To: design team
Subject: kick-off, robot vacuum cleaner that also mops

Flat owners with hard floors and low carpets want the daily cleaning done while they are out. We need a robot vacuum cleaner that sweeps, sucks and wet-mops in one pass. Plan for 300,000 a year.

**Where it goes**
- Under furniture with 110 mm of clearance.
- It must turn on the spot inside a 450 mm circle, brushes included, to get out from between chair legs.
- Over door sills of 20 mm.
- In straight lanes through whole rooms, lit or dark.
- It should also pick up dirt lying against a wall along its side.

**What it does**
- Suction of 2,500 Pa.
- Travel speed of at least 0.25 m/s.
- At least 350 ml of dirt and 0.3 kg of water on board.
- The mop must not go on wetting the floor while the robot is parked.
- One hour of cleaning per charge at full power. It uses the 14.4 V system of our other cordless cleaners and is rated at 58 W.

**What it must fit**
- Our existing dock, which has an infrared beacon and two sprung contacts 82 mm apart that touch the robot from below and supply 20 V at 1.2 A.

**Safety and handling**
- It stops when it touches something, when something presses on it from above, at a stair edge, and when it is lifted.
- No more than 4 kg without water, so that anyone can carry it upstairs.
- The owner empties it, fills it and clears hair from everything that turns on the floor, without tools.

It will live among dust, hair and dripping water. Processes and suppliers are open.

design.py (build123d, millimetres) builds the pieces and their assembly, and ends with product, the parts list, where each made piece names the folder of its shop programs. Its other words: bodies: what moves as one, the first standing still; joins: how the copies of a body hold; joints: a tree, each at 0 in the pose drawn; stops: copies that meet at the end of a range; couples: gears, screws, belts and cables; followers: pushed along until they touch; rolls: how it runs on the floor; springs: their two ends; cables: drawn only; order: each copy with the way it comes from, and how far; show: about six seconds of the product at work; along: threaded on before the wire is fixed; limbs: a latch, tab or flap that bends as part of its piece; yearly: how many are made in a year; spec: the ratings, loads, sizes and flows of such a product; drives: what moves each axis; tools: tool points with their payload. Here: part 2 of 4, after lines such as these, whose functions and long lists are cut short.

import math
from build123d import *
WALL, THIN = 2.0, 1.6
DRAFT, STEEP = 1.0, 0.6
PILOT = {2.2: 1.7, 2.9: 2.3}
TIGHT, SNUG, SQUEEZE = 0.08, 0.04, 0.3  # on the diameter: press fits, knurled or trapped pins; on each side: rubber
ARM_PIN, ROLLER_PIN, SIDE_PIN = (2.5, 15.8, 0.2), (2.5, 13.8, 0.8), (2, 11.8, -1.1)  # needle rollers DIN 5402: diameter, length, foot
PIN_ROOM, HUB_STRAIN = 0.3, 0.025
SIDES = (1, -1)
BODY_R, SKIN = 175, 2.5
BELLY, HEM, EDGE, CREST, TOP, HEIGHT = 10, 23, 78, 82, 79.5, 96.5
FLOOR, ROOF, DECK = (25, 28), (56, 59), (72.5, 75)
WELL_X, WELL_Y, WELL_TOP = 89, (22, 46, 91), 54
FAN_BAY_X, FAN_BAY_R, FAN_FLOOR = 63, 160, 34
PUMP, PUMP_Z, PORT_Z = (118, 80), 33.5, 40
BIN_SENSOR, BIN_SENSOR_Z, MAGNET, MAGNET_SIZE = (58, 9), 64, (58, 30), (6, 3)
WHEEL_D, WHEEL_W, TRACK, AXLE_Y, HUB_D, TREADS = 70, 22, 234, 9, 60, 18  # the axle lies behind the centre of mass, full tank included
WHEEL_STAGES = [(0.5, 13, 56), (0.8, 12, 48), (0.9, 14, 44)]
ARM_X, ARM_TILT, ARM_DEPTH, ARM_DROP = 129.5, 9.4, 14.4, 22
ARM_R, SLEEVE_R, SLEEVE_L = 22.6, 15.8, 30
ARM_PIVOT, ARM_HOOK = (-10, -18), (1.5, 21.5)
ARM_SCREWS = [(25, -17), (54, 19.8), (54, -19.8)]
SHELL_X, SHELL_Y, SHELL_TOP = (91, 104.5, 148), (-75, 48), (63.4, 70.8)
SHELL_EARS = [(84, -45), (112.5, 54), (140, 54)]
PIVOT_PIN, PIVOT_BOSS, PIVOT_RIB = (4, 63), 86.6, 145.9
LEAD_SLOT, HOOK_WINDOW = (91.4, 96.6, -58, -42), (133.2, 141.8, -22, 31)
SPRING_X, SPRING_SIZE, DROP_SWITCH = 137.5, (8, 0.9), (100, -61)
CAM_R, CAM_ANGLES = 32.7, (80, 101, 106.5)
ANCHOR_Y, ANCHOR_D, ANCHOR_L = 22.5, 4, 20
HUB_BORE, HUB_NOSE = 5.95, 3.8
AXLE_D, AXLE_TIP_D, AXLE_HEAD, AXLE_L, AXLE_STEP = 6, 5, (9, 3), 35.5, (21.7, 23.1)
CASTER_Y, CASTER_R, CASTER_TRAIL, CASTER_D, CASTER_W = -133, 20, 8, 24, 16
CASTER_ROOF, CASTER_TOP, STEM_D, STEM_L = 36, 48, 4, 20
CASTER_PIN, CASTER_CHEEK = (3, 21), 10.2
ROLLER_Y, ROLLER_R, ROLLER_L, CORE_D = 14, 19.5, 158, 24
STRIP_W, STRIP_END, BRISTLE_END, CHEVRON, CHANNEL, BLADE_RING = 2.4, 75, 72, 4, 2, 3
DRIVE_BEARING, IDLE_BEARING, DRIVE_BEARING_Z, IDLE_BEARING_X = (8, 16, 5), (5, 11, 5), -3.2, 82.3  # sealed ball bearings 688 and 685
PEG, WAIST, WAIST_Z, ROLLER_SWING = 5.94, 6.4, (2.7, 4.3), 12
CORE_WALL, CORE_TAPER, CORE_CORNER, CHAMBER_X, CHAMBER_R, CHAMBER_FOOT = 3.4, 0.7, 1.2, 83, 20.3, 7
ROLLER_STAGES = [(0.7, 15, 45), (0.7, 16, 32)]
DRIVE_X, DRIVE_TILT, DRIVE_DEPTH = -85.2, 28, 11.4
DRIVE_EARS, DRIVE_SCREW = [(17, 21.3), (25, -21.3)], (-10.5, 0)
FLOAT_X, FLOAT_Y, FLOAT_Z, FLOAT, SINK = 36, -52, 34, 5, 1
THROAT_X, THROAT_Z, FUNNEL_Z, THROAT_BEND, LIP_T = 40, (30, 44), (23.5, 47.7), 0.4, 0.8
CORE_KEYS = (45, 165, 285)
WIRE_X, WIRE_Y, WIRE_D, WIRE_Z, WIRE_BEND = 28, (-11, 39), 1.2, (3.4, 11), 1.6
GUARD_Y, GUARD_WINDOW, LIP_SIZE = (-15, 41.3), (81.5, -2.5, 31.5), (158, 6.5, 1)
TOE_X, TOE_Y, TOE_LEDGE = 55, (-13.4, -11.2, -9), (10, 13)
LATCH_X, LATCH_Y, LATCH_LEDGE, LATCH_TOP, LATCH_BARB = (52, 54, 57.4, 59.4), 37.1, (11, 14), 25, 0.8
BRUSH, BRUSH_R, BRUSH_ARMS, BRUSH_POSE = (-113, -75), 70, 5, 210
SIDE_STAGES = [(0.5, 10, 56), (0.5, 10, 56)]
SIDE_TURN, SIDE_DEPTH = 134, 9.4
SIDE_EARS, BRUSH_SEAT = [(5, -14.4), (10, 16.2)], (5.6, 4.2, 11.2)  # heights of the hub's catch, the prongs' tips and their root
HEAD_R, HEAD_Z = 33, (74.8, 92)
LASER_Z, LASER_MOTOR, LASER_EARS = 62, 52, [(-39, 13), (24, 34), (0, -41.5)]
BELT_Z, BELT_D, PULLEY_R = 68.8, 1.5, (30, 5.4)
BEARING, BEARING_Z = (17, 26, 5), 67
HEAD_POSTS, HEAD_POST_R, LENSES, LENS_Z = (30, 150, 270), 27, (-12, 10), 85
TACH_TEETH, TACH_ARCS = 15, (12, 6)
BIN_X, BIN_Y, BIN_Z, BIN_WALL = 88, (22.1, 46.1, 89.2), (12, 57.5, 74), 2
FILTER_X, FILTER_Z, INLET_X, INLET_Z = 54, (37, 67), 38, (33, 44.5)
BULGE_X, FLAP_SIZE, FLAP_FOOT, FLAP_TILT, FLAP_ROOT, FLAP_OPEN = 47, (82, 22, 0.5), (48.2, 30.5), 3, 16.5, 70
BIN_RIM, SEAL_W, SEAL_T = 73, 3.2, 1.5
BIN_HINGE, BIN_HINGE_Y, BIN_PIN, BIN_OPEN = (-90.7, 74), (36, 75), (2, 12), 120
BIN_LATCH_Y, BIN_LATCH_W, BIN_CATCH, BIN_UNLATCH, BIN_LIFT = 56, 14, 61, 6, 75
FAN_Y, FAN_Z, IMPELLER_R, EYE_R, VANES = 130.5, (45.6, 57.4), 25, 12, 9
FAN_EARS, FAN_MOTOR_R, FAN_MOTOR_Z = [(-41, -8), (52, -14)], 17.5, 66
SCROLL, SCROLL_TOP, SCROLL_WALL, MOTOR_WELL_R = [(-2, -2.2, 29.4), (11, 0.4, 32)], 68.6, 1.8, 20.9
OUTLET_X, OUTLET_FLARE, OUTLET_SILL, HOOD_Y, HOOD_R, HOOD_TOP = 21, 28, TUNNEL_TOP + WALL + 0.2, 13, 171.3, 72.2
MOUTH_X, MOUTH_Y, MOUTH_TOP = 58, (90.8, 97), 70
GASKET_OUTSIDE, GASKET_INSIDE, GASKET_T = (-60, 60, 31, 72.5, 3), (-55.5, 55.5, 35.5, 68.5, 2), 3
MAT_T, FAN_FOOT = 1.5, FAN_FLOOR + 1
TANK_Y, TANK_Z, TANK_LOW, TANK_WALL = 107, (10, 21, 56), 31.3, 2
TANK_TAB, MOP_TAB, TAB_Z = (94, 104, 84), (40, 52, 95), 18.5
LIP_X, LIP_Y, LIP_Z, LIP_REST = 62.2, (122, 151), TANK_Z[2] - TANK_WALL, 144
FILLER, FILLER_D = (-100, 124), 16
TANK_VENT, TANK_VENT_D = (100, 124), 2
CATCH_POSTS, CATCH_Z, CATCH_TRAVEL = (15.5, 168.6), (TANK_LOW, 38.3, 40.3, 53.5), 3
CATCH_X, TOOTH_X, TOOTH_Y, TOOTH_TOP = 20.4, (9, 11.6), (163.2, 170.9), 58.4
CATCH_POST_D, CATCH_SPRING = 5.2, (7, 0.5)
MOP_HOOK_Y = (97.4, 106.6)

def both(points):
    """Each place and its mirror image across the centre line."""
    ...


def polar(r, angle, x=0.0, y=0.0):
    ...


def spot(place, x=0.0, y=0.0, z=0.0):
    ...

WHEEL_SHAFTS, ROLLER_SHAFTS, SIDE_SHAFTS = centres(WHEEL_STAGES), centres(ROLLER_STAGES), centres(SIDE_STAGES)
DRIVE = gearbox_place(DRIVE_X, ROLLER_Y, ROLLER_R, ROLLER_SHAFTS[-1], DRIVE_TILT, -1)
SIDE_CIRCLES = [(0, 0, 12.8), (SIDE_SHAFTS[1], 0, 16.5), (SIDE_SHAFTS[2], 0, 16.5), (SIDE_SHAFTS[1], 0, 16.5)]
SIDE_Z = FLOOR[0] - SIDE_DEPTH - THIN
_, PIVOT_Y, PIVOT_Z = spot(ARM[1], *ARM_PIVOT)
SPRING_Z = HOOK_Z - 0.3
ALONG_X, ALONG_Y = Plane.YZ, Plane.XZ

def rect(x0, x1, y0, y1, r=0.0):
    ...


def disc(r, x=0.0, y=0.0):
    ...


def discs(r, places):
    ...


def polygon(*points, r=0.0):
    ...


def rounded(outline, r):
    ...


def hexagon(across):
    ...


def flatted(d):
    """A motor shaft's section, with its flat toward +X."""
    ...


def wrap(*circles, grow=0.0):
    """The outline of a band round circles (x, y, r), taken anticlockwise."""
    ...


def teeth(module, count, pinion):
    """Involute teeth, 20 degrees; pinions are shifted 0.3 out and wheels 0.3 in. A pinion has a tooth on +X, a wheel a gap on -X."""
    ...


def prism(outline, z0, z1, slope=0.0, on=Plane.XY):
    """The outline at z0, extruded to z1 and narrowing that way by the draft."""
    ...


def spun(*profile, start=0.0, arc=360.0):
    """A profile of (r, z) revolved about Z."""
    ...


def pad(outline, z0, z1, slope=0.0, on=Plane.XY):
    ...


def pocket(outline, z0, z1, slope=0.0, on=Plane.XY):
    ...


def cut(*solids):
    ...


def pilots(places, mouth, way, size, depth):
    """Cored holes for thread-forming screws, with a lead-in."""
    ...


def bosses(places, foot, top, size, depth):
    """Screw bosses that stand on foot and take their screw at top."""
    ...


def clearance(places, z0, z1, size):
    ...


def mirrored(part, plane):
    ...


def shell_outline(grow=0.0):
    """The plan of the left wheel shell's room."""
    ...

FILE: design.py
# Gears

def wheel_disc(stage, z0, z1, hub):
    """A toothed wheel, cored on both faces down to a web between hub and rim."""
    module, _, count = stage
    pad(teeth(module, count, False), z0, z1)
    rim, depth = module * (count / 2 - 1.55) - 1.7, (z1 - z0 - 1.8) / 2
    if rim > hub + 1.5:
        for face, way in ((z0, 1), (z1, -1)):
            pocket(disc(rim) - disc(hub), face, face + way * depth, 5)


def pinion_gear(stage, width, shaft):
    with BuildPart() as gear:
        pad(teeth(*stage[:2], True), 0, width)
        pocket(flatted(shaft * (1 - HUB_STRAIN)), 0, width)
    return gear.part


def cluster_gear(stages, k, wheel, pinion, pin):
    """The wheel of one stage with the pinion of the next on top of it."""
    module, count, _ = stages[k + 1]
    with BuildPart() as gear:
        wheel_disc(stages[k], 0, wheel, module * (count / 2 + 1.25) + 0.3)
        pad(teeth(module, count, True), wheel, wheel + pinion)
        for end in (0, wheel + pinion):
            pocket(disc(pin / 2 + 0.08), (wheel + pinion) / 2, end, -0.5)
    return gear.part


def case_walls(circles, depth, wall=THIN):
    """An open gear case: floor and rim."""
    pad(wrap(*circles), 0, depth, STEEP)
    pocket(wrap(*circles, grow=-wall - 0.15), wall, depth, -STEEP)


def pin_seats(shafts, pin, floor=THIN):
    """Blind seats; the cover holds each pin's other end and shuts it in."""
    places, (d, _, foot) = [(x, 0) for x in shafts], pin
    pad(discs(d / 2 + 1.5, places), floor, floor + 0.4)
    if foot < 0.8:
        pad(discs(d / 2 + 1.5, places), 0, foot - 1)
    pocket(discs((d + SNUG) / 2, places), foot, floor + 0.4)


def pin_caps(shafts, pin, depth):
    """The cover's blind seats for those pins, with room over the longest."""
    d, length, foot = pin
    places, end = [(x, 0) for x in shafts], foot + length + PIN_ROOM
    pad(discs(d / 2 + 1.3, places), depth + THIN, end + 0.9)
    pocket(discs((d + SNUG) / 2, places), depth, end)


def motor_holes(boss, pitch, screw, z0, z1):
    pocket(disc(boss / 2 + 0.1) + discs(screw / 2 + 0.1, [(0, side * pitch / 2) for side in SIDES]), z0, z1)


# Wheel modules

ARM_CIRCLES = [(0, 0, SLEEVE_R), (WHEEL_SHAFTS[2], 0, ARM_R), (WHEEL_SHAFTS[3], 0, ARM_R), (WHEEL_SHAFTS[2], 0, ARM_R)]
PIVOT_END = SHELL_X[0] + 0.3 - ARM_X


def lug(at, r):
    """An ear that reaches from the motor's end of the arm out to a place."""
    return wrap((at[0] * 0.68, at[1] * 0.68, r), (*at, r))


def drop_cam():
    """An arc about the pivot that keeps the drop switch pressed until the wheel hangs 26 mm down."""
    start, end, ramp = CAM_ANGLES
    at = lambda r, angle: polar(r, angle, *ARM_PIVOT)
    outside = polygon(at(CAM_R - 4, start), at(CAM_R + 1, start), at(CAM_R + 1, end), at(CAM_R, end), at(CAM_R - 1.5, ramp), at(CAM_R - 3.6, ramp), at(CAM_R - 2.2, end - 1), at(CAM_R - 2.2, start + 13), at(CAM_R - 4, start + 11))
    return outside & disc(CAM_R, *ARM_PIVOT)


def make_left_arm():
    axle = WHEEL_SHAFTS[-1]
    with BuildPart() as arm:
        case_walls(ARM_CIRCLES, ARM_DEPTH)
        pad(disc(SLEEVE_R) + drop_cam(), 0, -SLEEVE_L, 0.5)
        pocket(disc(14), 0, -SLEEVE_L, -0.5)
        motor_holes(8, 16, 2.5, 0, THIN)
        pin_seats(WHEEL_SHAFTS[1:3], ARM_PIN)
        # Bush housing and dust rim reach into the hub.
        pad(disc(6.5, axle), 0, -8.4, DRAFT)
        pad(disc(19.4, axle) - disc(18, axle), 0, -4, DRAFT)
        # A collar closes the hub's mouth to hair, but for 0.5 all round.
        pad(disc(27.7, axle) - disc(21, axle), 0, -1.2)
        pad(disc(27.7, axle) - disc(26.4, axle), 0, -4, DRAFT)
        pocket(disc(4.5 - TIGHT / 2, axle), -8.4, THIN)
        bosses(ARM_SCREWS, THIN, ARM_DEPTH, 2.2, 11)
        pad(lug(ARM_HOOK, 2.6), 0, THIN)
        bosses([ARM_HOOK], THIN, ARM_DEPTH, 2.2, 11)
        pivot = disc(3.8, *ARM_PIVOT)
        web = wrap((ARM_PIVOT[0] * 0.78, ARM_PIVOT[1] * 0.78, 1.2), (*ARM_PIVOT, 1.2))
        pad(pivot + web, 0, ARM_DEPTH, STEEP)
        pad(pivot, 0, PIVOT_END, STEEP)
        pad(web, 0, -SLEEVE_L, 0.5)
        pocket(disc(2.08, *ARM_PIVOT), PIVOT_END, ARM_DEPTH, -0.5)
    return arm.part


def make_right_arm():
    return mirrored(make_left_arm(), Plane.XZ)


def make_left_arm_cover():
    axle, top = WHEEL_SHAFTS[-1], ARM_DEPTH + THIN
    with BuildPart() as cover:
        pad(wrap(*ARM_CIRCLES, grow=-0.15) + lug(ARM_HOOK, 2.6) + lug(ARM_PIVOT, 3.6), ARM_DEPTH, top)
        pad(disc(5.1, axle), 11.7, ARM_DEPTH)
        pad(disc(5.6, axle), top, top + 1.4)
        pocket(disc(4 - TIGHT / 2, axle), 11.7, 15.9)
        pocket(disc(2.1, *ARM_PIVOT), ARM_DEPTH, top)
        pin_caps(WHEEL_SHAFTS[1:3], ARM_PIN, ARM_DEPTH)
        # A stud keeps the motor's pinion on its shaft.
        pad(disc(1.6), ARM_DEPTH, 7.9, DRAFT)
        clearance(ARM_SCREWS + [ARM_HOOK], ARM_DEPTH, top, 2.2)
    return cover.part


def make_right_arm_cover():
    return mirrored(make_left_arm_cover(), Plane.XZ)


def make_left_wheel_shell():
    (x0, x1, x2), foot = SHELL_X, FLOOR[0] - WALL
    step = prism(rect(0, x1 - THIN, -200, 200), SHELL_TOP[0] + THIN, DECK[0], -STEEP)
    inner_step = prism(rect(0, x1 + 0.2, -200, 200), SHELL_TOP[0], DECK[0], -STEEP)
    with BuildPart() as shell:
        add(prism(shell_outline(THIN), FLOOR[0], SHELL_TOP[1] + THIN, 0.5) - step)
        ears = [wrap((x, y, 4), (x + 6, y, 4)) if y < 0 else wrap((x, y, 4), (x, y - 5, 4)) for x, y in SHELL_EARS]
        pad(rect(x2, x2 + 4.5, -30, 30, 1) + ears, foot, FLOOR[0])
        cut(prism(shell_outline(0.2), foot, SHELL_TOP[1], 0.5) - inner_step)
        clearance(SHELL_EARS, foot, FLOOR[0], 2.9)
        # The pivot pin lies in a boss inboard and a rib outboard, some 4 deep in each.
        pad(wrap((PIVOT_Y, PIVOT_Z, 3.8), (PIVOT_Y, 0, 4.1)) & rect(-200, 0, FLOOR[0], 50), PIVOT_BOSS, x0 - 1, on=ALONG_X)
        pad(rect(PIVOT_RIB, x2 + 0.4, SHELL_Y[0] + 1.6, PIVOT_Y + 4.2), FLOOR[0], SHELL_TOP[1], -0.5)
        pocket(disc((PIVOT_PIN[0] - SNUG) / 2, PIVOT_Y, PIVOT_Z), PIVOT_BOSS, x2 + 4, on=ALONG_X)
        # Stop for the arm, a rib and lugs for the spring's pin, seat for the drop switch
        pad(rect(ARM_X + 0.2, ARM_X + 2.2, AXLE_Y - 14, AXLE_Y + 2), SHELL_TOP[1], arm_top(AXLE_Y - 14), STEEP)
        pad(rect(ARM_X + 0.4, ARM_X + 2, AXLE_Y, SHELL_Y[1] + 0.6), SHELL_TOP[1], SPRING_Z - 3.6, STEEP)
        for near, far in ((ARM_X, ARM_X + 3.2), (x2 - 2.8, x2 + 0.5)):
            pad(rect(near, far, ANCHOR_Y - 5, ANCHOR_Y + 5), SHELL_TOP[1], SPRING_Z - 4.5, STEEP)
        pocket(disc((ANCHOR_D - SNUG) / 2, ANCHOR_Y, SPRING_Z), ARM_X - 1, x2 + 4, on=ALONG_X)
        x, y = DROP_SWITCH
        bosses([(x, y + 11)], SHELL_TOP[0] + THIN, SHELL_TOP[0] + 6, 2.2, 6.1)
        # The slot passes the motor's six-way plug, and its lead swings in it.
        pocket(disc(1.6, x, y) + rect(*LEAD_SLOT, 1), SHELL_TOP[0], SHELL_TOP[0] + THIN)
        # Through this window a hook draws the spring's eye onto its pin; the deck shuts it.
        pocket(rect(*HOOK_WINDOW, 2), SHELL_TOP[1], SHELL_TOP[1] + THIN)
    return shell.part


def arm_top(y):
    """Height of the arm's back, between its second gear and the axle."""
    return WHEEL_D / 2 + ARM_R / math.cos(math.radians(ARM_TILT)) + (AXLE_Y - y) * math.tan(math.radians(ARM_TILT))


def make_right_wheel_shell():
    return mirrored(make_left_wheel_shell(), Plane.YZ)


def pin_profile(d, length):
    r = d / 2
    return [(0, -length), (r - 0.4, -length), (r, 0.4 - length), (r, 0), (r + 0.8, 0), (r + 0.8, 0.4), (r + 0.6, 0.55), (0, 0.55)]


def make_pivot_pin():
    with BuildPart() as pin:
        add(spun(*pin_profile(*PIVOT_PIN)))
    return pin.part


def make_spring_pin():
    with BuildPart() as pin:
        add(spun(*pin_profile(ANCHOR_D, ANCHOR_L)))
    return pin.part


def make_wheel_pinion():
    return pinion_gear(WHEEL_STAGES[0], 5, 2.3)


def make_first_gear():
    return cluster_gear(WHEEL_STAGES, 0, 4, 7.9, 2.5)


def make_second_gear():
    return cluster_gear(WHEEL_STAGES, 1, 5, 6.9, 2.5)


def make_axle_gear():
    with BuildPart() as gear:
        wheel_disc(WHEEL_STAGES[2], 0, 6, 4.8)
        pad(disc(4.6), 6, 9.2, DRAFT)
        cut(spun((0, 0), (3.2, 0), ((AXLE_TIP_D - TIGHT) / 2, 1.4), ((AXLE_TIP_D - TIGHT) / 2, 9.2), (0, 9.2)))
    return gear.part


def axle_profile():
    (s0, s1), r, tip = AXLE_STEP, AXLE_D / 2, AXLE_TIP_D / 2
    return [(r, 0), (r, s0), (tip, s1), (tip, AXLE_L - 0.4), (tip - 0.4, AXLE_L), (0, AXLE_L)]


def make_axle():
    with BuildPart() as axle:
        add(spun((0, 0), *axle_profile()))
        pad(hexagon(AXLE_HEAD[0]), -AXLE_HEAD[1], 0)
    return axle.part


def make_wheel_hub():
    # Z points outboard, where the hub is open.
    half, r, seat = WHEEL_W / 2, HUB_D / 2, AXLE_HEAD[1] + 0.5 - WHEEL_W / 2
    with BuildPart() as hub:
        add(spun((0, -half), (r, -half), (r - 0.25, half), (r - 1.8, half), (r - 2.1, -half + WALL), (7.4, -half + WALL), (7.3, seat + WALL), (5.2, seat + WALL), (5.05, HUB_NOSE), (0, HUB_NOSE)))
        with PolarLocations(0, 6):
            pad(rect(4.5, r - 1.5, -0.65, 0.65), -half + WALL, -1, STEEP)
        pocket(hexagon(AXLE_HEAD[0] + 0.1), seat, -half, -DRAFT)
        pocket(disc(HUB_BORE / 2), seat, half)
    return hub.part


def make_tyre():
    half, r, pitch = WHEEL_W / 2, HUB_D / 2, 360 / TREADS
    with BuildPart() as tyre:
        add(spun((r, -half), (r + 2.4, -half), (r + 2.6, 0), (r + 2.4, half), (r - 0.25, half)))
        blocks = []
        for side in SIDES:
            block = spun((r + 2, 0), (WHEEL_D / 2, 0), (WHEEL_D / 2 - 0.15, side * (half - 1.5)), (WHEEL_D / 2 - 1.2, side * half), (r + 2, side * half), start=-0.3 * pitch, arc=0.6 * pitch)
            block &= prism(polygon((0, 0), polar(40, -0.29 * pitch), polar(40, 0.29 * pitch)), 0, side * half, DRAFT)
            blocks += [Rot(0, 0, (k + (side < 0) / 2) * pitch + 90 + ARM_TILT) * block for k in range(TREADS)]
        add(blocks)
    return tyre.part


# Caster

def caster_well(grow=0.0):
    return rect(-CASTER_W / 2 - 0.5 - grow, CASTER_W / 2 + 0.5 + grow, CASTER_TRAIL - CASTER_D / 2 - 1 - grow, 30, 1.5 + grow)


def caster_pin_holes(reach):
    """The pin's hole on each side; its head sinks in at the left."""
    hole, head = (disc(r, CASTER_TRAIL, CASTER_D / 2) for r in ((CASTER_PIN[0] - TIGHT) / 2, CASTER_PIN[0] / 2 + 1))
    return [prism(hole, CASTER_W / 2 - 1, reach, on=ALONG_X) + prism(head, CASTER_CHEEK, reach, on=ALONG_X), prism(hole, 1 - CASTER_W / 2, -reach, on=ALONG_X)]


def make_caster_pin():
    with BuildPart() as pin:
        add(spun(*pin_profile(*CASTER_PIN)))
    return pin.part


def make_caster_fork():
    top, foot = CASTER_D + 3, 7
    with BuildSketch(Plane.XZ) as section:
        with BuildLine():
            Polyline((9, foot), (0, foot), (0, top), (CASTER_R, top), (CASTER_R - 0.2, 19))
            ThreePointArc((CASTER_R - 0.2, 19), (16.6, 11), (9, foot))
        make_face()
    bowl = Solid.revolve(section.sketch.face(), 360, Axis.Z)
    with BuildPart() as fork:
        add(bowl)
        room = spun((0, foot + 1.8), (8.8, foot + 1.8), (12.5, 10.1), (15.4, 12.4), (17.2, 15.5), (18, 19), (18.2, top), (0, top))
        cut(room - prism(caster_well(1.8), foot, top, DRAFT))
        pocket(caster_well(), foot, top - WALL, STEEP)
        pad(disc(4.2), top, CASTER_ROOF - 0.1, DRAFT)
        pocket(disc((STEM_D - TIGHT) / 2), top + 0.6, CASTER_ROOF)
        cut(*caster_pin_holes(CASTER_R))
    return fork.part


def make_caster_roller():
    half, r = CASTER_W / 2, CASTER_D / 2
    with BuildPart() as roller:
        with BuildSketch(Plane.XZ):
            with BuildLine():
                Polyline((r - 2.2, -half), (1.66, -half), (1.58, 0), (1.66, half), (r - 2.2, half))
                ThreePointArc((r - 2.2, half), (r, 0), (r - 2.2, -half))
            make_face()
        revolve(axis=Axis.Z)
        for side in SIDES:
            pocket(disc(r - 3.6) - disc(3.6), side * half, side * 1, 2)
    return roller.part


def stem_profile():
    r = STEM_D / 2
    return [(0, -STEM_L), (r - 0.4, -STEM_L), (r, 0.4 - STEM_L), (r, 0), (3.3, 0), (3.5, 0.3), (3.5, 1.2), (3.2, 1.5), (0, 1.5)]


def make_caster_stem():
    with BuildPart() as stem:
        add(spun(*stem_profile()))
    return stem.part


# Roller module

DRIVE_CIRCLES = [(0, 0, 14.3), (ROLLER_SHAFTS[1], 0, 18.8), (ROLLER_SHAFTS[2], 0, 14.2), (ROLLER_SHAFTS[1], 0, 18.8)]
STOP_Z = FLOAT_Z + (ROOF[0] - FLOAT_Z - (ROLLER_Y + 2 - FLOAT_Y) * math.sin(math.radians(FLOAT))) / math.cos(math.radians(FLOAT))
THROAT_Y = ROLLER_Y + CHAMBER_R + WALL + 0.3


def chamber(grow=0.0):
    """The roller's tunnel with the suction box on its back."""
    r, x, foot = CHAMBER_R + grow, CHAMBER_X + grow, CHAMBER_FOOT
    walls = prism(rect(-x, x, ROLLER_Y - r - 0.3, ROLLER_Y + r + 0.3), foot, 50, STEEP)
    arch = wrap((ROLLER_Y, ROLLER_R, r), (ROLLER_Y, -20, r + 0.7))
    box = prism(rect(-THROAT_X - 1 - grow, THROAT_X + 1 + grow, ROLLER_Y - grow, 50), foot, THROAT_Z[1] + 1.5 + grow, STEEP)
    return walls & (prism(arch, -100, 100, on=ALONG_X) + box)


def drive_screws():
    return [spot(DRIVE, *ear)[1:] for ear in DRIVE_EARS]


def drive_slot():
    return prism(wrap((ROLLER_Y, ROLLER_R, 9.8), (ROLLER_Y, -10, 10.4)), -CHAMBER_X - 4, -CHAMBER_X + 1, on=ALONG_X)


def make_carriage():
    foot = CHAMBER_FOOT
    with BuildPart() as carriage:
        add(chamber(WALL))
        pad(rect(CHAMBER_X, CHAMBER_X + 10.2, ROLLER_Y - 10, ROLLER_Y + 10, 1), foot, 29.2, DRAFT)
        (y0, z0), (y1, z1) = drive_screws()
        pad(disc(2.4, y0, z0) + polygon((y0 - 2.4, z0), (y0 - 2.5, foot), (y0 + 8, foot), (y0 + 8, z0 + 1), (y0, z0 + 1)), DRIVE_X, DRIVE_X + 8, on=ALONG_X)
        pad(wrap((y1, z1, 2.3), (y1, ROLLER_R, 2.6)), DRIVE_X, DRIVE_X + 8, on=ALONG_X)
        pad(disc(2, 0, ROLLER_Y), STOP_Z, ROLLER_R + CHAMBER_R, -DRAFT)
        for side in SIDES:
            x = side * FLOAT_X
            pad(rect(x - 1.9, x + 1.9, FLOAT_Y - 4, ROLLER_Y - 10, 1), FLOAT_Z - 4, FLOAT_Z + 4, DRAFT)
            pad(rect(x - 2.2, x + 2.2, ROLLER_Y - CHAMBER_R - 3.2, ROLLER_Y - 10), foot, FLOAT_Z - 3.5, STEEP)
            # The guard's toes hook over ledges between cheeks in front; its latches catch on ledges behind.
            x, wall = side * TOE_X, ROLLER_Y - CHAMBER_R - 1
            pad(rect(x - 6, x + 6, TOE_Y[1] + 0.3, wall), *TOE_LEDGE)
            for dx in SIDES:
                pad(rect(x + dx * 4.25, x + dx * 6, TOE_Y[0], wall), TOE_LEDGE[0], TOE_LEDGE[1] + 3, DRAFT)
            pad(rect(side * (LATCH_X[3] + 0.3), side * (LATCH_X[3] + 7), LATCH_Y - 1.5, GUARD_Y[1]), *LATCH_LEDGE)
        cut(chamber())
        pocket(rect(CHAMBER_X - 2, CHAMBER_X + 8.4, ROLLER_Y - 8, ROLLER_Y + 8), foot, 27.2, STEEP)
        cut(drive_slot())
        pocket(rect(-THROAT_X, THROAT_X, *THROAT_Z, 3), -THROAT_Y + 5, -THROAT_Y - 1, on=ALONG_Y)
        pocket(disc(1.5 - SNUG / 2, FLOAT_Y, FLOAT_Z), -FLOAT_X - 3, FLOAT_X + 3, on=ALONG_X)
        pocket(discs(PILOT[2.2] / 2, drive_screws()), DRIVE_X, DRIVE_X + 6.8, on=ALONG_X)
    return carriage.part


def make_throat():
    # Z points forward, from the face that lies on the carriage.
    # Its thin funnel is bent back by the bin, whose face follows the carriage's swing: 0.4 to 0.7 of squeeze over the whole float.
    reach = THROAT_Y - BIN_Y[1] - THROAT_BEND
    neck = reach + 4.2
    mouth = lambda grow: rect(-THROAT_X - grow, THROAT_X + grow, THROAT_Z[0] - grow, THROAT_Z[1] + grow, 3 + grow)
    lip = lambda grow: rect(-THROAT_X - 4 - grow, THROAT_X + 4 + grow, FUNNEL_Z[0] - grow, FUNNEL_Z[1] + grow, 5 + grow)
    funnel = lambda small, z, large, end: Solid.make_loft([(Pos(0, 0, z) * small).wire(), (Pos(0, 0, end) * large).wire()], ruled=True)
    with BuildPart() as throat:
        pad(mouth(SQUEEZE - 0.1), 0, 2.2)
        pad(mouth(0.7), 2.2, 3.2, 25)
        pad(mouth(1.6), 0, -1.6)
        pad(mouth(0), -1.6, neck)
        add(funnel(mouth(0), neck, lip(0), reach + 1.6))
        pad(lip(0), reach + 1.6, reach)
        pocket(mouth(-1.2), 3.2, neck - 0.8)
        cut(funnel(mouth(-1.2), neck - 0.8, lip(-LIP_T), reach + 1))
        pocket(lip(-LIP_T), reach + 1, reach)
        cut((Pos(0, THROAT_Y) * ALONG_Y.location).inverse() * bin_bulge(THROAT_BEND))
    return throat.part


def make_roller_case():
    out = ROLLER_SHAFTS[2]
    with BuildPart() as case:
        case_walls(DRIVE_CIRCLES, DRIVE_DEPTH)
        pad(discs(2.8, DRIVE_EARS) + [wrap((x, y * 0.85, 1.2), (x, y, 1.2)) for x, y in DRIVE_EARS], 0, DRIVE_DEPTH, STEEP)
        clearance(DRIVE_EARS, 0, DRIVE_DEPTH, 2.2)
        bosses([DRIVE_SCREW], THIN, DRIVE_DEPTH, 2.2, 9)
        motor_holes(8, 16, 2.5, 0, THIN)
        pin_seats(ROLLER_SHAFTS[1:2], ROLLER_PIN)
        # Seat for the bearing, whose outer ring stops on a lip
        r, seat = DRIVE_BEARING[1] / 2, DRIVE_BEARING_Z
        pad(disc(r + THIN, out), 0, seat - 1, DRAFT)
        pad(disc(r + THIN, out), THIN, THIN + 0.3)
        with Locations((out, 0)):
            cut(spun((0, seat - 1), (r - 1, seat - 1), (r - 1, seat), (r - SNUG / 2, seat), (r - SNUG / 2, THIN - 0.1), (r + 0.4, THIN + 0.3), (0, THIN + 0.3)))
    return case.part


def make_roller_case_cover():
    with BuildPart() as cover:
        pad(wrap(*DRIVE_CIRCLES, grow=-0.1) + [wrap((x, y * 0.8, 2.7), (x, y, 2.7)) for x, y in DRIVE_EARS], DRIVE_DEPTH, DRIVE_DEPTH + THIN)
        pad(disc(1.6, ROLLER_SHAFTS[2] + 2), DRIVE_DEPTH, 6.5, DRAFT)
        pin_caps(ROLLER_SHAFTS[1:2], ROLLER_PIN, DRIVE_DEPTH)
        clearance(DRIVE_EARS + [DRIVE_SCREW], DRIVE_DEPTH, DRIVE_DEPTH + THIN, 2.2)
    return cover.part


def make_roller_pinion():
    return pinion_gear(ROLLER_STAGES[0], 4.6, 2.3)


def make_roller_idler():
    return cluster_gear(ROLLER_STAGES, 0, 4, 4.9, 2.5)


def make_roller_gear():
    r, half = (DRIVE_BEARING[0] + SNUG) / 2, PEG / 2
    with BuildPart() as gear:
        pad(teeth(ROLLER_STAGES[1][0], ROLLER_STAGES[1][2], False), 0, 4)
        pocket(disc(8) - disc(4.2), 4, 2)
        add(spun((0, 0), (r + 0.9, 0), (r + 0.9, -0.4), (r, -0.4), (r, -6.2), (r - 0.1, -6.8), (0, -6.8)))
        pad(rect(-half, half, -half, half, 0.8), -6.8, -14, STEEP)
        pad(rect(0.1 - half, half - 0.1, 0.1 - half, half - 0.1, 0.7), -14, -15, 25)
        pocket(disc(1.5), -15, 1.5, 0.5)
    return gear.part


def core_body(inset=0.0):
    """An eight-sided bar. Z runs along the roller, from its middle toward the idle end."""
    half, flat = ROLLER_L / 2, CORE_D / 2 + CORE_TAPER - inset
    square = lambda a: rect(-a, a, -a, a)
    return prism(square(flat) & Rot(0, 0, 45) * square(flat + CORE_CORNER), -half, half - inset, STEEP)


def core_bore(grow=0.0):
    half, r = ROLLER_L / 2, CORE_D / 2 + CORE_TAPER - CORE_WALL + grow
    return prism(disc(r), -half, half - CORE_WALL + grow, STEEP)


def core_keys(width, reach):
    return Sketch([(Rot(0, 0, angle) * rect(CORE_D / 2 - CORE_WALL, reach, -width / 2, width / 2)).face() for angle in CORE_KEYS])


def chevron(angle, end=STRIP_END, taper=0.0):
    """A V along the roller that leads the dirt to its middle, standing out at this angle round the core."""
    half, lean = STRIP_W / 2, CHEVRON * (2 * end / STRIP_END - 1)
    plan = polygon((-CHEVRON - half, 0), (lean - half, -end), (lean + half, -end), (half - CHEVRON, 0), (lean + half, end), (lean - half, end))
    return Rot(0, 0, angle) * prism(plan, 4, ROLLER_R + 1, taper, ALONG_X)


def blade_rings():
    """The bands at both ends of the core that tie the two blades together."""
    return [prism(disc(CORE_D / 2 + 3.5), side * STRIP_END, side * (STRIP_END + BLADE_RING)) - core_body() for side in SIDES]

def wire_gaps():
    return [prism(disc(30) - disc(14.7), side * (WIRE_X - 2), side * (WIRE_X + 2)) for side in SIDES]


def channel(k):
    """A channel in every other flat holds the roots of the bristle strips and the blades, turn about."""
    return chevron(90 * k, STRIP_END if k % 2 else BRISTLE_END) - core_body(CHANNEL)


def make_roller_core():
    half, r = ROLLER_L / 2, (IDLE_BEARING[0] + SNUG) / 2
    with BuildPart() as core:
        add(core_body())
        cut(*[channel(k) for k in range(4)])
        cut(core_bore())
        pocket(core_keys(3.1, CORE_D), -half, 3 - half)
        seat, end = IDLE_BEARING_X, IDLE_BEARING_X + IDLE_BEARING[2] + 0.5
        add(spun((0, half), (r + 0.9, half), (r + 0.8, seat), (r, seat), (r, end - 0.5), (r - 0.3, end), (0, end)))
        pocket(disc(1.2), half - CORE_WALL, seat + 3, DRAFT)
    return core.part


def make_roller_socket():
    # Its square is flared both ways from a short waist, so the roller swings 12 degrees on the peg and lifts out by hand.
    r, waist = CORE_D / 2 + CORE_TAPER - CORE_WALL + TIGHT / 2, rect(-WAIST / 2, WAIST / 2, -WAIST / 2, WAIST / 2, 0.6)
    with BuildPart() as socket:
        add(spun((0, 0), (r, 0), (r - 0.1, 9), (r - 1.4, 9), (r - 1.55, WALL), (0, WALL)))
        pad(rect(-5.4, 5.4, -5.4, 5.4, 2.4), WALL, 7.5, STEEP)
        # Three keys carry the torque into the core.
        pad(core_keys(3, CORE_D / 2 + 0.4), 0, 3)
        pocket(waist, *WAIST_Z)
        for start, end in zip(WAIST_Z, (0, 7.5)):
            pocket(waist, start, end, -ROLLER_SWING - 3)
    return socket.part


def make_roller_blade():
    # Two blades, moulded into their channels and tied by two rings. It lies along X, as it is moulded.
    with BuildPart() as blade:
        add([chevron(angle, STRIP_END + 2, 2) - core_body() for angle in (90, 270)])
        add([channel(k) & core_body() for k in (1, 3)])
        add(blade_rings())
        add(prism(disc(ROLLER_R - 1), -ROLLER_L, ROLLER_L), mode=Mode.INTERSECT)
        cut(*wire_gaps())
        add(ALONG_X.location * blade.part, mode=Mode.REPLACE)
    return blade.part


def make_bristle_strip():
    with BuildPart() as strip:
        add(channel(0) & prism(disc(ROLLER_R - 0.04), -ROLLER_L, ROLLER_L))
        cut(*wire_gaps())
    return strip.part


def make_roller_cap():
    # X points to the rear, Y up and Z outward, from the inner face of its bearing.
    foot, r, width = CHAMBER_FOOT - ROLLER_R, IDLE_BEARING[1] / 2, IDLE_BEARING[2]
    with BuildPart() as cap:
        pad(rect(-7.6, 7.6, foot + 0.1, 7.6, 2), -1, 8.2, STEEP)
        pocket(rect(-5.8, 5.8, foot + 1.8, -r - 1.6, 0.5), 8.2, 0.8, DRAFT)
        cut(spun((0, -1), (r + 0.4, -1), (r - SNUG / 2, -0.4), (r - SNUG / 2, width), (r - 0.8, width), (r - 0.9, width + 1.4), (0, width + 1.4)))
    return cap.part


def guard_toe():
    """A square hook on the front bar, seen from the side."""
    (heel, shin, tip), ledge = TOE_Y, TOE_LEDGE[1] + 0.1
    return polygon((heel, CHAMBER_FOOT), (shin + 0.1, CHAMBER_FOOT), (shin, ledge), (tip, ledge), (tip, ledge + 1.2), (shin, ledge + 2.4), (heel + 0.2, ledge + 2.4))


def guard_latch():
    """A U-spring seen from behind: its free leg bears a square barb, and ends in a tab for the finger."""
    (x0, x1, x2, x3), catch, top, tab = LATCH_X, LATCH_LEDGE[1] + 0.1, LATCH_TOP, CHAMBER_FOOT - 3
    barb = x3 + 0.3 + LATCH_BARB
    outside = polygon((x0, CHAMBER_FOOT), (x3, CHAMBER_FOOT), (x3 - 0.07, catch), (barb, catch), (barb, catch + 0.6), (x3 - 0.1, catch + 3.4), (x3 - 0.2, top - 2), (x3 - 2.2, top), (x0 + 2.2, top), (x0 + 0.2, top - 2))
    gap = wrap(((x1 + x2) / 2, top - 3.6, (x2 - x1) / 2 - 0.15), ((x1 + x2) / 2, CHAMBER_FOOT, (x2 - x1) / 2))
    return outside - gap + rect(x2, x3, tab, CHAMBER_FOOT)


def make_guard():
    # Two toes in front and two pinch latches behind: it fits one way round, and opens with 2.5 N on each tab.
    x, (y0, y1), top = CHAMBER_X + WALL, GUARD_Y, CHAMBER_FOOT
    with BuildPart() as guard:
        ramp = polygon((y0, top), (y0, top - 1.1), (y0 + 1.5, top - WALL), (y1, top - WALL), (y1, top))
        pad(ramp, -x, x + 8, on=ALONG_X)
        pocket(rect(-GUARD_WINDOW[0], GUARD_WINDOW[0], *GUARD_WINDOW[1:], 1) + rect(-x - 1, 9 - x, y0 - 1, TOE_Y[2] + 1), top - WALL, top)
        wires = both([(WIRE_X, y) for y in WIRE_Y])
        pad(discs(1.9, wires), top, WIRE_Z[1] + 1, DRAFT)
        pocket(discs((WIRE_D + SNUG) / 2, wires), top - WALL, WIRE_Z[1] + 1)
        toe = prism(guard_toe(), TOE_X - 5, TOE_X + 5, on=ALONG_X) & prism(rect(TOE_X - 4, TOE_X + 4, -30, 0), top, LATCH_TOP, STEEP)
        latch = prism(guard_latch(), -y1 - 1, 1 - LATCH_Y, on=ALONG_Y) & (prism(rect(0, x, LATCH_Y, y1), top, LATCH_TOP, 0.5) + prism(rect(0, x, LATCH_Y, y1), 0, top))
        for side in SIDES:
            pocket(rect(side * (TOE_X - 4.3), side * (TOE_X + 4.3), TOE_Y[1] + 0.1, TOE_Y[2] + 0.4) + rect(side * LATCH_X[1], side * (LATCH_X[3] + 16), LATCH_Y - 0.6, y1 + 1), top - WALL, top)
        add([toe, latch, toe.mirror(Plane.YZ), latch.mirror(Plane.YZ)])
    return guard.part


def make_guard_wire():
    (y0, y1), (z0, z1) = WIRE_Y, WIRE_Z
    with BuildPart() as wire:
        with BuildLine():
            FilletPolyline((0, y0, z1), (0, y0, z0), (0, y1, z0), (0, y1, z1), radius=WIRE_BEND)
        with BuildSketch(Plane((0, y0, z1))):
            Circle(WIRE_D / 2)
        sweep()
    return wire.part


def make_guard_lip():
    with BuildPart() as lip:
        pad(rect(-LIP_SIZE[0] / 2, LIP_SIZE[0] / 2, 0, LIP_SIZE[1], 0.5), 0, LIP_SIZE[2])
    return lip.part


# Side brush

def make_side_case():
    out = SIDE_SHAFTS[2]
    with BuildPart() as case:
        case_walls(SIDE_CIRCLES, SIDE_DEPTH, 1.4)
        pad(discs(2.7, SIDE_EARS), 0, SIDE_DEPTH, STEEP)
        clearance(SIDE_EARS, 0, SIDE_DEPTH, 2.2)
        pin_seats(SIDE_SHAFTS[1:2], SIDE_PIN, 1.4)
        # A stud keeps the motor's pinion on its shaft.
        pad(disc(1.3), 1.4, 4.9, DRAFT)
        pad(disc(5.6, out), 0, -2.5)
        pad(disc(5.6, out), 1.4, 1.8)
        pocket(disc(3.55, out), -2.5, 1.8, -STEEP)
    return case.part


def make_side_case_cover():
    top = SIDE_DEPTH + THIN
    with BuildPart() as cover:
        pad(wrap(*SIDE_CIRCLES, grow=-0.1) + discs(2.6, SIDE_EARS), SIDE_DEPTH, top)
        motor_holes(6.5, 17, 2, SIDE_DEPTH, top)
        pad(disc(1.92, SIDE_SHAFTS[2]), SIDE_DEPTH, 0.8, DRAFT)
        pocket(disc(1 + SNUG / 2, SIDE_SHAFTS[1]), SIDE_DEPTH, top)
        clearance(SIDE_EARS, SIDE_DEPTH, top, 2.2)
    return cover.part


def make_side_pinion():
    return pinion_gear(SIDE_STAGES[0], 3.6, 1.5)


def make_side_idler():
    return cluster_gear(SIDE_STAGES, 0, 3, 4.1, 2)


def make_side_gear():
    catch, end, neck = (z - SIDE_Z - 2 for z in BRUSH_SEAT)
    with BuildPart() as gear:
        wheel_disc(SIDE_STAGES[1], 0, 3.4, 5.8)
        pad(disc(3.5), 0, neck, STEEP)
        pad(rect(-2.5, 2.5, -2.5, 2.5, 0.8), neck, end, STEEP)
        pocket(disc(1.94), 3.4, -1.4, DRAFT)
        # Its square end is split into two prongs that hold the brush; their slopes let go at a pull of 20 N.
        barb = polygon((1.5, catch + 0.1), (2.42, catch + 0.1), (2.75, catch - 0.55), (2.75, catch - 0.7), (2.4, end), (1.5, end))
        pad(barb + barb.mirror(Plane.YZ), -1.6, 1.6, on=ALONG_Y)
        pocket(rect(-1, 1, -3, 3), end, neck - 0.2, DRAFT)
    return gear.part


def brush_keys():
    """Ribs of the hub that key the soft ring, one between each two arms."""
    return prism(Sketch([(Rot(0, 0, (k + 0.5) * 360 / BRUSH_ARMS) * rect(8.5, 11, -0.8, 0.8)).face() for k in range(BRUSH_ARMS)]), 7.4, 9.6)


def make_brush_hub():
    seat, _, top = BRUSH_SEAT
    with BuildPart() as hub:
        add(spun((0, seat), (3.4, seat), (3.5, 3.8), (7, 3.8), (11.5, 6.4), (11.5, 7.4), (9, 7.4), (9, 9.6), (4.9, 9.6), (4.8, top), (0, top)))
        add(Rot(0, 0, BRUSH_POSE - SIDE_TURN) * brush_keys())
        pocket(disc(7.4) - disc(4.9), 9.6, 6, 2)
        pocket(rect(-2.5, 2.5, -2.5, 2.5, 0.6), seat, top, -STEEP)
    return hub.part


def brush_slope(z0=0.0, z1=2.2):
    """The shallow cone in which the arms lie; the floor bends their tips up by 0.2."""
    line = [(9 - SNUG / 2, 7.4), (14, 7.4), (BRUSH_R - 9, 0), (BRUSH_R + 5, -0.3)]
    return spun(*[(r, z + z0) for r, z in line], *[(r, z + z1) for r, z in line[::-1]], start=36)


def make_brush_arms():
    with BuildSketch() as arm:
        with BuildLine():
            ThreePointArc((10, -2.2), (34, 1.2), (BRUSH_R, -1.3))
            Line((BRUSH_R, -1.3), (BRUSH_R, 1.3))
            ThreePointArc((BRUSH_R, 1.3), (34, 3.6), (10, 2.2))
            Line((10, 2.2), (10, -2.2))
        make_face()
    with BuildPart() as arms:
        pad(disc(12.5) + [Rot(0, 0, k * 360 / BRUSH_ARMS) * arm.sketch for k in range(BRUSH_ARMS)], -1, 12)
        add(brush_slope(), mode=Mode.INTERSECT)
        cut(brush_keys())
    return arms.part


# Laser unit

def make_laser_base():
    plate = LASER_Z + WALL
    circles = [(0, 0, 36), (LASER_MOTOR, 0, 14.5)]
    with BuildPart() as base:
        pad(wrap(*circles) + [wrap((x * 0.8, y * 0.8, 3), (x, y, 3)) for x, y in LASER_EARS], LASER_Z, plate)
        pad(wrap(*circles), plate, 71, DRAFT)
        pocket(wrap(*circles, grow=-THIN), plate, 71, -DRAFT)
        r = (BEARING[0] - TIGHT) / 2
        add(spun((6.6, plate), (9.9, plate), (9.8, BEARING_Z), (r, BEARING_Z), (r, BEARING_Z + 2.8), (r - 0.05, BEARING_Z + 4.5), (r - 0.4, BEARING_Z + 5), (6.6, BEARING_Z + 5)))
        pocket(disc(6.8), LASER_Z, BEARING_Z + 5, DRAFT)
        pocket(disc(2.5, 0, -13) + disc(2, -24, -14), LASER_Z, plate)
        with Locations((LASER_MOTOR, 0)):
            motor_holes(6.5, 17, 2, LASER_Z, plate)
        clearance(LASER_EARS, LASER_Z, plate, 2.2)
    return base.part


def head_posts():
    return [polar(HEAD_POST_R, angle) for angle in HEAD_POSTS]


RANGER_SCREWS, COIL_LEAD = [(-17, -8), (17, -8)], (8, -18)


def make_laser_platter():
    top, under, r = HEAD_Z[0], HEAD_Z[0] - 1.8, (BEARING[1] + TIGHT) / 2
    rim, foot = PULLEY_R[0] - 0.03, BELT_Z - 1.7
    with BuildPart() as platter:
        add(spun((7, top), (HEAD_R + 0.6, top), (HEAD_R + 0.6, under), (rim + 0.1, under), (rim, foot), (rim - 1.4, foot), (rim - 1.6, under),
                 (r + 2, under), (r + 1.9, BEARING_Z), (r + 0.3, BEARING_Z), (r + 0.05, BEARING_Z + 0.4), (r, BEARING_Z + 2.2), (r, BEARING_Z + 5), (r - 1, BEARING_Z + 5), (r - 1.1, under), (7, under)))
        # Fifteen teeth pass through the interrupter; the first is half as wide, and marks the head's zero.
        for k in range(TACH_TEETH):
            add(spun((rim - 1.4, foot), (rim, foot), (rim - 0.05, 65.2), (rim - 1.35, 65.2), start=k * 360 / TACH_TEETH, arc=TACH_ARCS[k == 0]))
        pocket(disc(1.6, *COIL_LEAD), under, top)
        bosses(head_posts(), top, HEAD_Z[1] - 4.4, 2.2, 11)
        bosses(RANGER_SCREWS, top, top + 5, 2.2, 5.4)
    return platter.part


def make_laser_head():
    low, high = HEAD_Z
    with BuildPart() as head:
        add(spun((0, high), (HEAD_R - 1.3, high), (HEAD_R - 0.3, high - 1), (HEAD_R, low), (HEAD_R - 1.5, low), (HEAD_R - 1.8, high - 1.5), (0, high - 1.5)))
        pad(discs(3.5, head_posts()), high - 1.5, high - 4.4)
        pocket(discs(2.3, head_posts()), high, high - 2.8)
        clearance(head_posts(), high - 4.4, high, 2.2)
        pocket(discs(4, [(x, LENS_Z) for x in LENSES]), -26, -36, -DRAFT, ALONG_Y)
    return head.part


def make_laser_pulley():
    r = PULLEY_R[1]
    with BuildPart() as pulley:
        add(spun((0, -2.4), (r + 1.3, -2.4), (r + 1.3, -1.3), (r, -0.6), (r, 0.6), (r + 1.3, 1.3), (r + 1.3, 2.4), (0, 2.4)))
        pocket(flatted(2 * (1 - HUB_STRAIN)), -2.4, 2.4)
        pocket(disc(r - 1.4) - disc(2.4), 2.4, -0.6)
    return pulley.part


# Bin

def bin_outline(inset=0.0):
    return rect(-BIN_X + inset, BIN_X - inset, BIN_Y[0] + inset, BIN_Y[2] - inset, max(4 - inset, 0.6))


def bin_body(inset=0.0):
    z0, z1, _ = BIN_Z
    return prism(bin_outline(inset), BIN_RIM, z0 + inset, STEEP) - prism(rect(-100, 100, -100, BIN_Y[1] + 0.3 + inset), z0, z1 + inset, STEEP)


def bin_bulge(inset=0.0):
    """The face that the throat slides on: an arc about the carriage's hinge, and below that a slope with a lead-in."""
    face, foot, top = BIN_Y[1] + inset, FUNNEL_Z[0] - 2.3, BIN_Z[1] + 1
    lower = polygon((face + 2, foot), (face + 0.3, foot), (face - 0.3, foot + 1), (face, FLOAT_Z), (face + 2, FLOAT_Z))
    upper = rect(face - 5, face + 2, FLOAT_Z, top) - disc(face - FLOAT_Y, FLOAT_Y, FLOAT_Z)
    return prism(lower + upper, -BULGE_X, BULGE_X, on=ALONG_X)


FLAP = Pos(0, *FLAP_FOOT) * Rot(90 + FLAP_TILT, 0, 0)


def bin_hinge_holes(reach):
    return [prism(disc((BIN_PIN[0] + SNUG) / 2, *BIN_HINGE), -y + way * 8, -y - way * reach, on=ALONG_Y) for y, way in zip(BIN_HINGE_Y, (-1, 1))]


def make_bin():
    # It holds 450 ml, and is emptied through its hinged lid.
    x, z = BIN_HINGE
    with BuildPart() as dust_bin:
        add([bin_body(), bin_bulge()])
        cut(bin_body(BIN_WALL))
        # The flap's seat leans, so that the flap lies shut by its weight.
        cut(FLAP * prism(polygon((3 - BULGE_X, -2), (BULGE_X - 3, -2), (BULGE_X - 2, 32), (2 - BULGE_X, 32)), 0, -3))
        pocket(rect(-INLET_X, INLET_X, *INLET_Z, 3), -BIN_Y[1] + 4, -BIN_Y[1] - 4, on=ALONG_Y)
        pocket(rect(-FILTER_X, FILTER_X, *FILTER_Z, 2), -BIN_Y[2] + 4, -BIN_Y[2] - 2, on=ALONG_Y)
        lug = disc(2.4, x, z) + polygon((x - 2.4, z), (x - 2.4, z - 2), (x, z - 4), (1 - BIN_X, z - 4), (1 - BIN_X, BIN_RIM), (x + 2.4, BIN_RIM), (x + 2.4, z))
        for y in BIN_HINGE_Y:
            for way in SIDES:
                pad(lug, -y + way * 3, -y + way * BIN_PIN[1] / 2, on=ALONG_Y)
        cut(*bin_hinge_holes(10))
        catch = polygon((BIN_X - 1, BIN_CATCH), (BIN_X + 0.9, BIN_CATCH), (BIN_X + 0.9, BIN_CATCH + 1), (BIN_X - 0.1, BIN_CATCH + 4), (BIN_X - 1, BIN_CATCH + 4))
        pad(catch, -BIN_LATCH_Y - BIN_LATCH_W / 2, -BIN_LATCH_Y + BIN_LATCH_W / 2, on=ALONG_Y)
    return dust_bin.part


def make_inlet_flap():
    # Its top edge is stuck to the bin; the air lifts the rest.
    with BuildPart() as flap:
        pad(rect(-FLAP_SIZE[0] / 2, FLAP_SIZE[0] / 2, 0, FLAP_SIZE[1], 1), 0, FLAP_SIZE[2])
    return flap.part


def make_bin_lid():
    (y0, _, y2), top, (x, z) = BIN_Y, BIN_Z[2], BIN_HINGE
    middle, inset, half, face = (y0 + y2) / 2, SEAL_W + 0.3, BIN_LATCH_W / 2, BIN_X + 1.1
    with BuildPart() as lid:
        pad(bin_outline() + rect(BIN_X - 1, face + 1.6, BIN_LATCH_Y - half - 3, BIN_LATCH_Y + half + 3, 1), top, top + BIN_WALL)
        pad(bin_outline(inset) - bin_outline(inset + 1.3), top, top - 5, DRAFT)
        # Two wells for finger and thumb
        wells = lambda grow: Sketch([rect(x - 8 - grow, x + 8 + grow, middle - 13 - grow, middle + 13 + grow, 3 + grow).face() for x in (-20, 20)])
        pad(wells(1.5), top, top - 7, 2)
        pocket(wells(0), top + BIN_WALL, top - 5.5, 2)
        pad(disc(MAGNET_SIZE[0] / 2 + 1.3, *MAGNET) - disc(MAGNET_SIZE[0] / 2 + 0.05, *MAGNET), top, top - MAGNET_SIZE[1])
        # Two knuckles, whose tails stop the open lid on the bin's wall
        knuckle = disc(2.3, x, z) + rect(x - 5.5, 1 - BIN_X, z, z + BIN_WALL) - disc(BIN_PIN[0] / 2 + 0.1, x, z)
        for y in BIN_HINGE_Y:
            pad(knuckle, -y - 2.8, -y + 2.8, on=ALONG_Y)
        # The latch hangs beside a window, through which the mould forms its square barb.
        catch = BIN_CATCH - 0.05
        latch = polygon((face, top), (face + 0.1, catch), (face - 1, catch), (face - 1, catch - 0.6), (face + 0.6, catch - 3), (face + 1.3, catch - 3), (face + 1.5, top))
        add(prism(latch, -BIN_LATCH_Y - half - 1, -BIN_LATCH_Y + half + 1, on=ALONG_Y) & prism(rect(0, 100, BIN_LATCH_Y - half, BIN_LATCH_Y + half), top, catch - 4, STEEP))
        pocket(rect(face - 1.3, face, BIN_LATCH_Y - half - 0.2, BIN_LATCH_Y + half + 0.2), top, top + BIN_WALL)
    return lid.part


def make_bin_seal():
    # Self-adhesive; the bin's rim squeezes it from 1.5 to 1.
    with BuildPart() as seal:
        pad(bin_outline() - bin_outline(SEAL_W), 0, SEAL_T)
    return seal.part


def make_bin_gasket():
    # The fan's mouth squeezes it from 3 to 2.
    with BuildPart() as gasket:
        pad(rect(*GASKET_OUTSIDE) - rect(*GASKET_INSIDE), 0, GASKET_T)
    return gasket.part


# Fan, about its axis

def outlet(grow=0.0):
    """The leg that leaves the volute along a tangent, flaring toward the rear vents."""
    x, y, r = SCROLL[1]
    start = polar(r + grow, -OUTLET_FLARE, x, y)
    end = polar(70, 90 - OUTLET_FLARE, *start)
    return polygon((OUTLET_X - grow, start[1]), start, end, (OUTLET_X - grow, end[1]))


def body_disc(r):
    return disc(r, 0, -FAN_Y)


def scroll(grow=0.0):
    """The volute's inside opens anticlockwise, from its tongue 1.4 off the impeller round to its outlet at the left."""
    x, y, r = SCROLL[0]
    front = wrap(*SCROLL, grow=grow) & polygon((0, 0), (-5, -50), (50, -50), polar(60, -OUTLET_FLARE, *SCROLL[1][:2]), SCROLL[1][:2])
    return disc(r + grow, x, y) + front + (outlet(grow) & body_disc(FAN_BAY_R - 0.4 - SCROLL_WALL + grow)) + rect(0, OUTLET_X + 2, -20, 0)


def intake(inset=0.0):
    """The tray under the volute, and the tall mouth behind the filter."""
    y0, y1 = MOUTH_Y[0] - FAN_Y - inset, MOUTH_Y[1] - FAN_Y - inset
    tray = wrap((0, 0, 26), (-31, y0 + 14, 5), (31, y0 + 14, 5), grow=-inset) + rect(-36 + inset, 36 - inset, y0 + 3, y0 + 14 + inset)
    return prism(tray, FAN_FOOT, FAN_Z[0] - inset, STEEP) + prism(rect(-MOUTH_X + inset, MOUTH_X - inset, y0, y1), FAN_FOOT, MOUTH_TOP - inset, 0.5)


MAT_CORNERS = [(side * x, y - FAN_Y) for side in SIDES for x, y in [(MOUTH_X + 2, WELL_Y[2]), (MOUTH_X + 2, MOUTH_Y[1] + 3), (39, MOUTH_Y[1] + 3), (39, 110), (24, 150), (9, 158.5)][::side]]


def make_fan_mat():
    # Self-adhesive; the casing's foot squeezes it from 1.5 to 1.
    with BuildPart() as mat:
        pad(polygon(*MAT_CORNERS, r=1), 0, MAT_T)
    return mat.part


def make_fan_casing():
    low = FAN_Z[0]
    with BuildPart() as casing:
        add(intake())
        pad(scroll(SCROLL_WALL), low - THIN, SCROLL_TOP, STEEP)
        pad(rect(-12, 22, MOUTH_Y[1] - FAN_Y - 1, -28), low - THIN, SCROLL_TOP, STEEP)
        pad(Sketch([wrap((x * 0.7, y * 0.7, 5), (x, y, 4)).face() for x, y in FAN_EARS]), low - THIN, low)
        pocket(scroll(), SCROLL_TOP, low, STEEP)
        pocket(outlet() - body_disc(FAN_BAY_R - 4), OUTLET_SILL, SCROLL_TOP, -STEEP)
        cut(intake(THIN))
        pocket(disc(EYE_R), low - THIN, low)
        clearance(FAN_EARS, low - THIN, low, 2.9)
        # Two ribs keep the filter from being sucked out of the bin.
        for side in SIDES:
            pad(rect(side * 44, side * 45.8, MOUTH_Y[0] - FAN_Y + 0.4, MOUTH_Y[1] - FAN_Y - 1), MOUTH_TOP - 1, FILTER_Z[1] - 10, 0.5)
    return casing.part


def fan_motor_screws():
    return [polar(FAN_MOTOR_R, angle) for angle in (90, 210, 330)]


def hood(inset=0.0):
    """The raised roof over the outlet, open toward the vents."""
    return prism(outlet(THIN - inset) & rect(0, 100, HOOD_Y + inset, 100) & body_disc(HOOD_R + 3 * inset), SCROLL_TOP, HOOD_TOP - inset, DRAFT)


def make_fan_cover():
    # The motor sits in a well, round which the volute rises to twice the impeller's height.
    low, top, r = FAN_Z[1], SCROLL_TOP, MOTOR_WELL_R
    beyond = outlet(THIN) & body_disc(HOOD_R)
    with BuildPart() as cover:
        pad(scroll(THIN) + (beyond & rect(0, 100, HOOD_Y, 100)), top, top + THIN)
        add(hood())
        cut(hood(THIN))
        pad(beyond - outlet() - body_disc(FAN_BAY_R), top, OUTLET_SILL, 0.5)
        # A lip locates it in the casing, and a fin carries the tongue in to the well.
        pad(scroll(-0.1) - scroll(-1.2) - (outlet(0.1) & rect(0, 100, HOOD_Y, 100)), top, top - 1.2)
        pad(Rot(0, 0, 41) * rect(r, IMPELLER_R + 1, -0.7, 0.7), top, low, 0.5)
        pad(disc(r + THIN), top, low, STEEP)
        pocket(disc(r), top + THIN, low + THIN, STEEP)
        pocket(disc(13.2), low, low + THIN)
        bosses(fan_motor_screws(), low + THIN, FAN_MOTOR_Z, 2.2, 7)
    return cover.part


def make_impeller():
    low, back = FAN_Z[0] + 0.6, FAN_Z[1] - 2.4
    with BuildSketch() as vane:
        with BuildLine():
            ThreePointArc(polar(EYE_R - 1, 0), polar(18, -30), polar(IMPELLER_R - 0.2, -52))
            Line(polar(IMPELLER_R - 0.2, -52), polar(IMPELLER_R - 0.2, -48))
            ThreePointArc(polar(IMPELLER_R - 0.2, -48), polar(18, -24.5), polar(EYE_R - 1, 8))
            Line(polar(EYE_R - 1, 8), polar(EYE_R - 1, 0))
        make_face()
    with BuildPart() as impeller:
        add(spun((1.5 - SNUG / 2, back - 6), (3.2, back - 6), (3.6, back - 1.2), (5.5, back), (IMPELLER_R, back), (IMPELLER_R, back + 1.3), (1.5 - SNUG / 2, back + 1.3)))
        with PolarLocations(0, VANES):
            pad(vane.sketch, back, low, 0.8)
    return impeller.part


# Tank and mop

def tank_outline(inset=0.0):
    return rounded(disc(BODY_R - inset) & rect(-200, 200, TANK_Y + inset, 200), 5 - inset)


def tank_dish(inset=0.0):
    low, seam, _ = TANK_Z
    bevel = spun((0, low + inset), (164 - 0.4 * inset, low + inset), (BODY_R + 3 - 1.4 * inset, seam), (0, seam), start=-90)
    return prism(tank_outline(inset), seam, low, DRAFT) & bevel


def make_tank_tray():
    seam = TANK_Z[1]
    with BuildPart() as tray:
        add(tank_dish())
        for x0, x1, y in (TANK_TAB, MOP_TAB):
            for side in SIDES:
                pad(rect(side * x0, side * x1, y, TANK_Y + 1.5, 1), TAB_Z, seam)
        # Ears ahead of the mop plate's hooks take the cloth's drag.
        for side in SIDES:
            pad(rect(side * (MOP_TAB[1] - 2), side * (MOP_TAB[1] + 3), MOP_TAB[2], MOP_HOOK_Y[0] - 0.2), TAB_Z, seam)
        cut(tank_dish(TANK_WALL))
        pad(tank_outline(TANK_WALL + 0.15) - tank_outline(TANK_WALL + 1.3), seam - 2, seam + 1)
        pad(tank_outline(1) - tank_outline(TANK_WALL + 1.3), seam - 2, seam)
        add(tank_ledge())
    return tray.part


def tank_ledge():
    """Wall under the weld tongue, which thickens the tray's rim down to its floor."""
    return prism(tank_outline(1) - tank_outline(TANK_WALL + 1.3), TANK_Z[1] - 2, TANK_Z[0], -STEEP) & tank_dish(1)


def tank_top(inset=0.0):
    _, seam, top = TANK_Z
    notch = disc(FAN_BAY_R + 2.6 + inset) & rect(-FAN_BAY_X - 2.8 - inset, FAN_BAY_X + 2.8 + inset, 0, 200)
    seat = rect(-CATCH_X - 0.6 - inset, CATCH_X + 0.6 + inset, 150, 200)
    return prism(tank_outline(inset), seam, top - inset, STEEP) - prism(notch + seat, TANK_LOW - inset, top, -STEEP)


def under_lips(front):
    """The room under the two lips, drafted toward the front for the side cores that form it."""
    inner, wall = LIP_X - 6, FAN_BAY_X + 2.8
    section = polygon((inner, TANK_LOW), (wall, TANK_LOW), (wall + 0.25, LIP_Z), (inner, LIP_Z))
    room = prism(section, -LIP_Y[1] - 3, -front, -0.5, ALONG_Y) & prism(disc(FAN_BAY_R + 3), 0, TOP)
    return [room, room.mirror(Plane.YZ)]


def valve_seat(start):
    """The valve's hole, counterbored for its outer flange."""
    return prism(disc(4, PUMP[0], PORT_Z), -start, -TANK_Y - 4, on=ALONG_Y) + prism(disc(5.5, PUMP[0], PORT_Z), -start, -TANK_Y - 1, on=ALONG_Y)


def filler_recess(grow=0.0):
    """Room for the plug, and for a fingertip under its tab."""
    x, y = FILLER
    return wrap((x, y, FILLER_D / 2 + 3), (x + 15, y, 6), grow=grow)


def make_tank_shell():
    # With its tray it holds 300 ml.
    top = TANK_Z[2]
    with BuildPart() as tank:
        add(tank_top())
        cut(tank_top(TANK_WALL))
        # The tank lies on its tabs in front and hangs on these lips behind its centre of mass, so its catch stays in.
        for side in SIDES:
            pad(rect(side * LIP_X, side * (FAN_BAY_X + 4), *LIP_Y), top, LIP_Z)
        cut(*under_lips(TANK_Y - 1))
        pad(filler_recess(1.8), top - TANK_WALL, top - 4.4)
        pocket(filler_recess(), top, top - 2.4)
        pocket(disc(FILLER_D / 2, *FILLER), top, top - 5)
        # The only vent lies in the lobe without the filler: air leaves by it in filling, and enters as the pump draws.
        pocket(disc(TANK_VENT_D / 2, *TANK_VENT), top, top - TANK_WALL)
        pad(discs(CATCH_POST_D / 2, both([CATCH_POSTS])), CATCH_Z[3], CATCH_Z[0], -STEEP)
        pilots(both([CATCH_POSTS]), CATCH_Z[3], -1, 2.2, 11)
        cut(valve_seat(TANK_Y - 1))
    return tank.part


def make_filler_plug():
    r = FILLER_D / 2
    with BuildPart() as plug:
        pad(wrap((0, 0, r + 2.6), (11, 0, 4.5)), 0, 1.8)
        add(spun((r + SQUEEZE, 0), (r + SQUEEZE, -2), (r + 0.6, -2.4), (r - 0.5, -5), (r - 1.8, -5), (r - 1.8, 0)))
    return plug.part
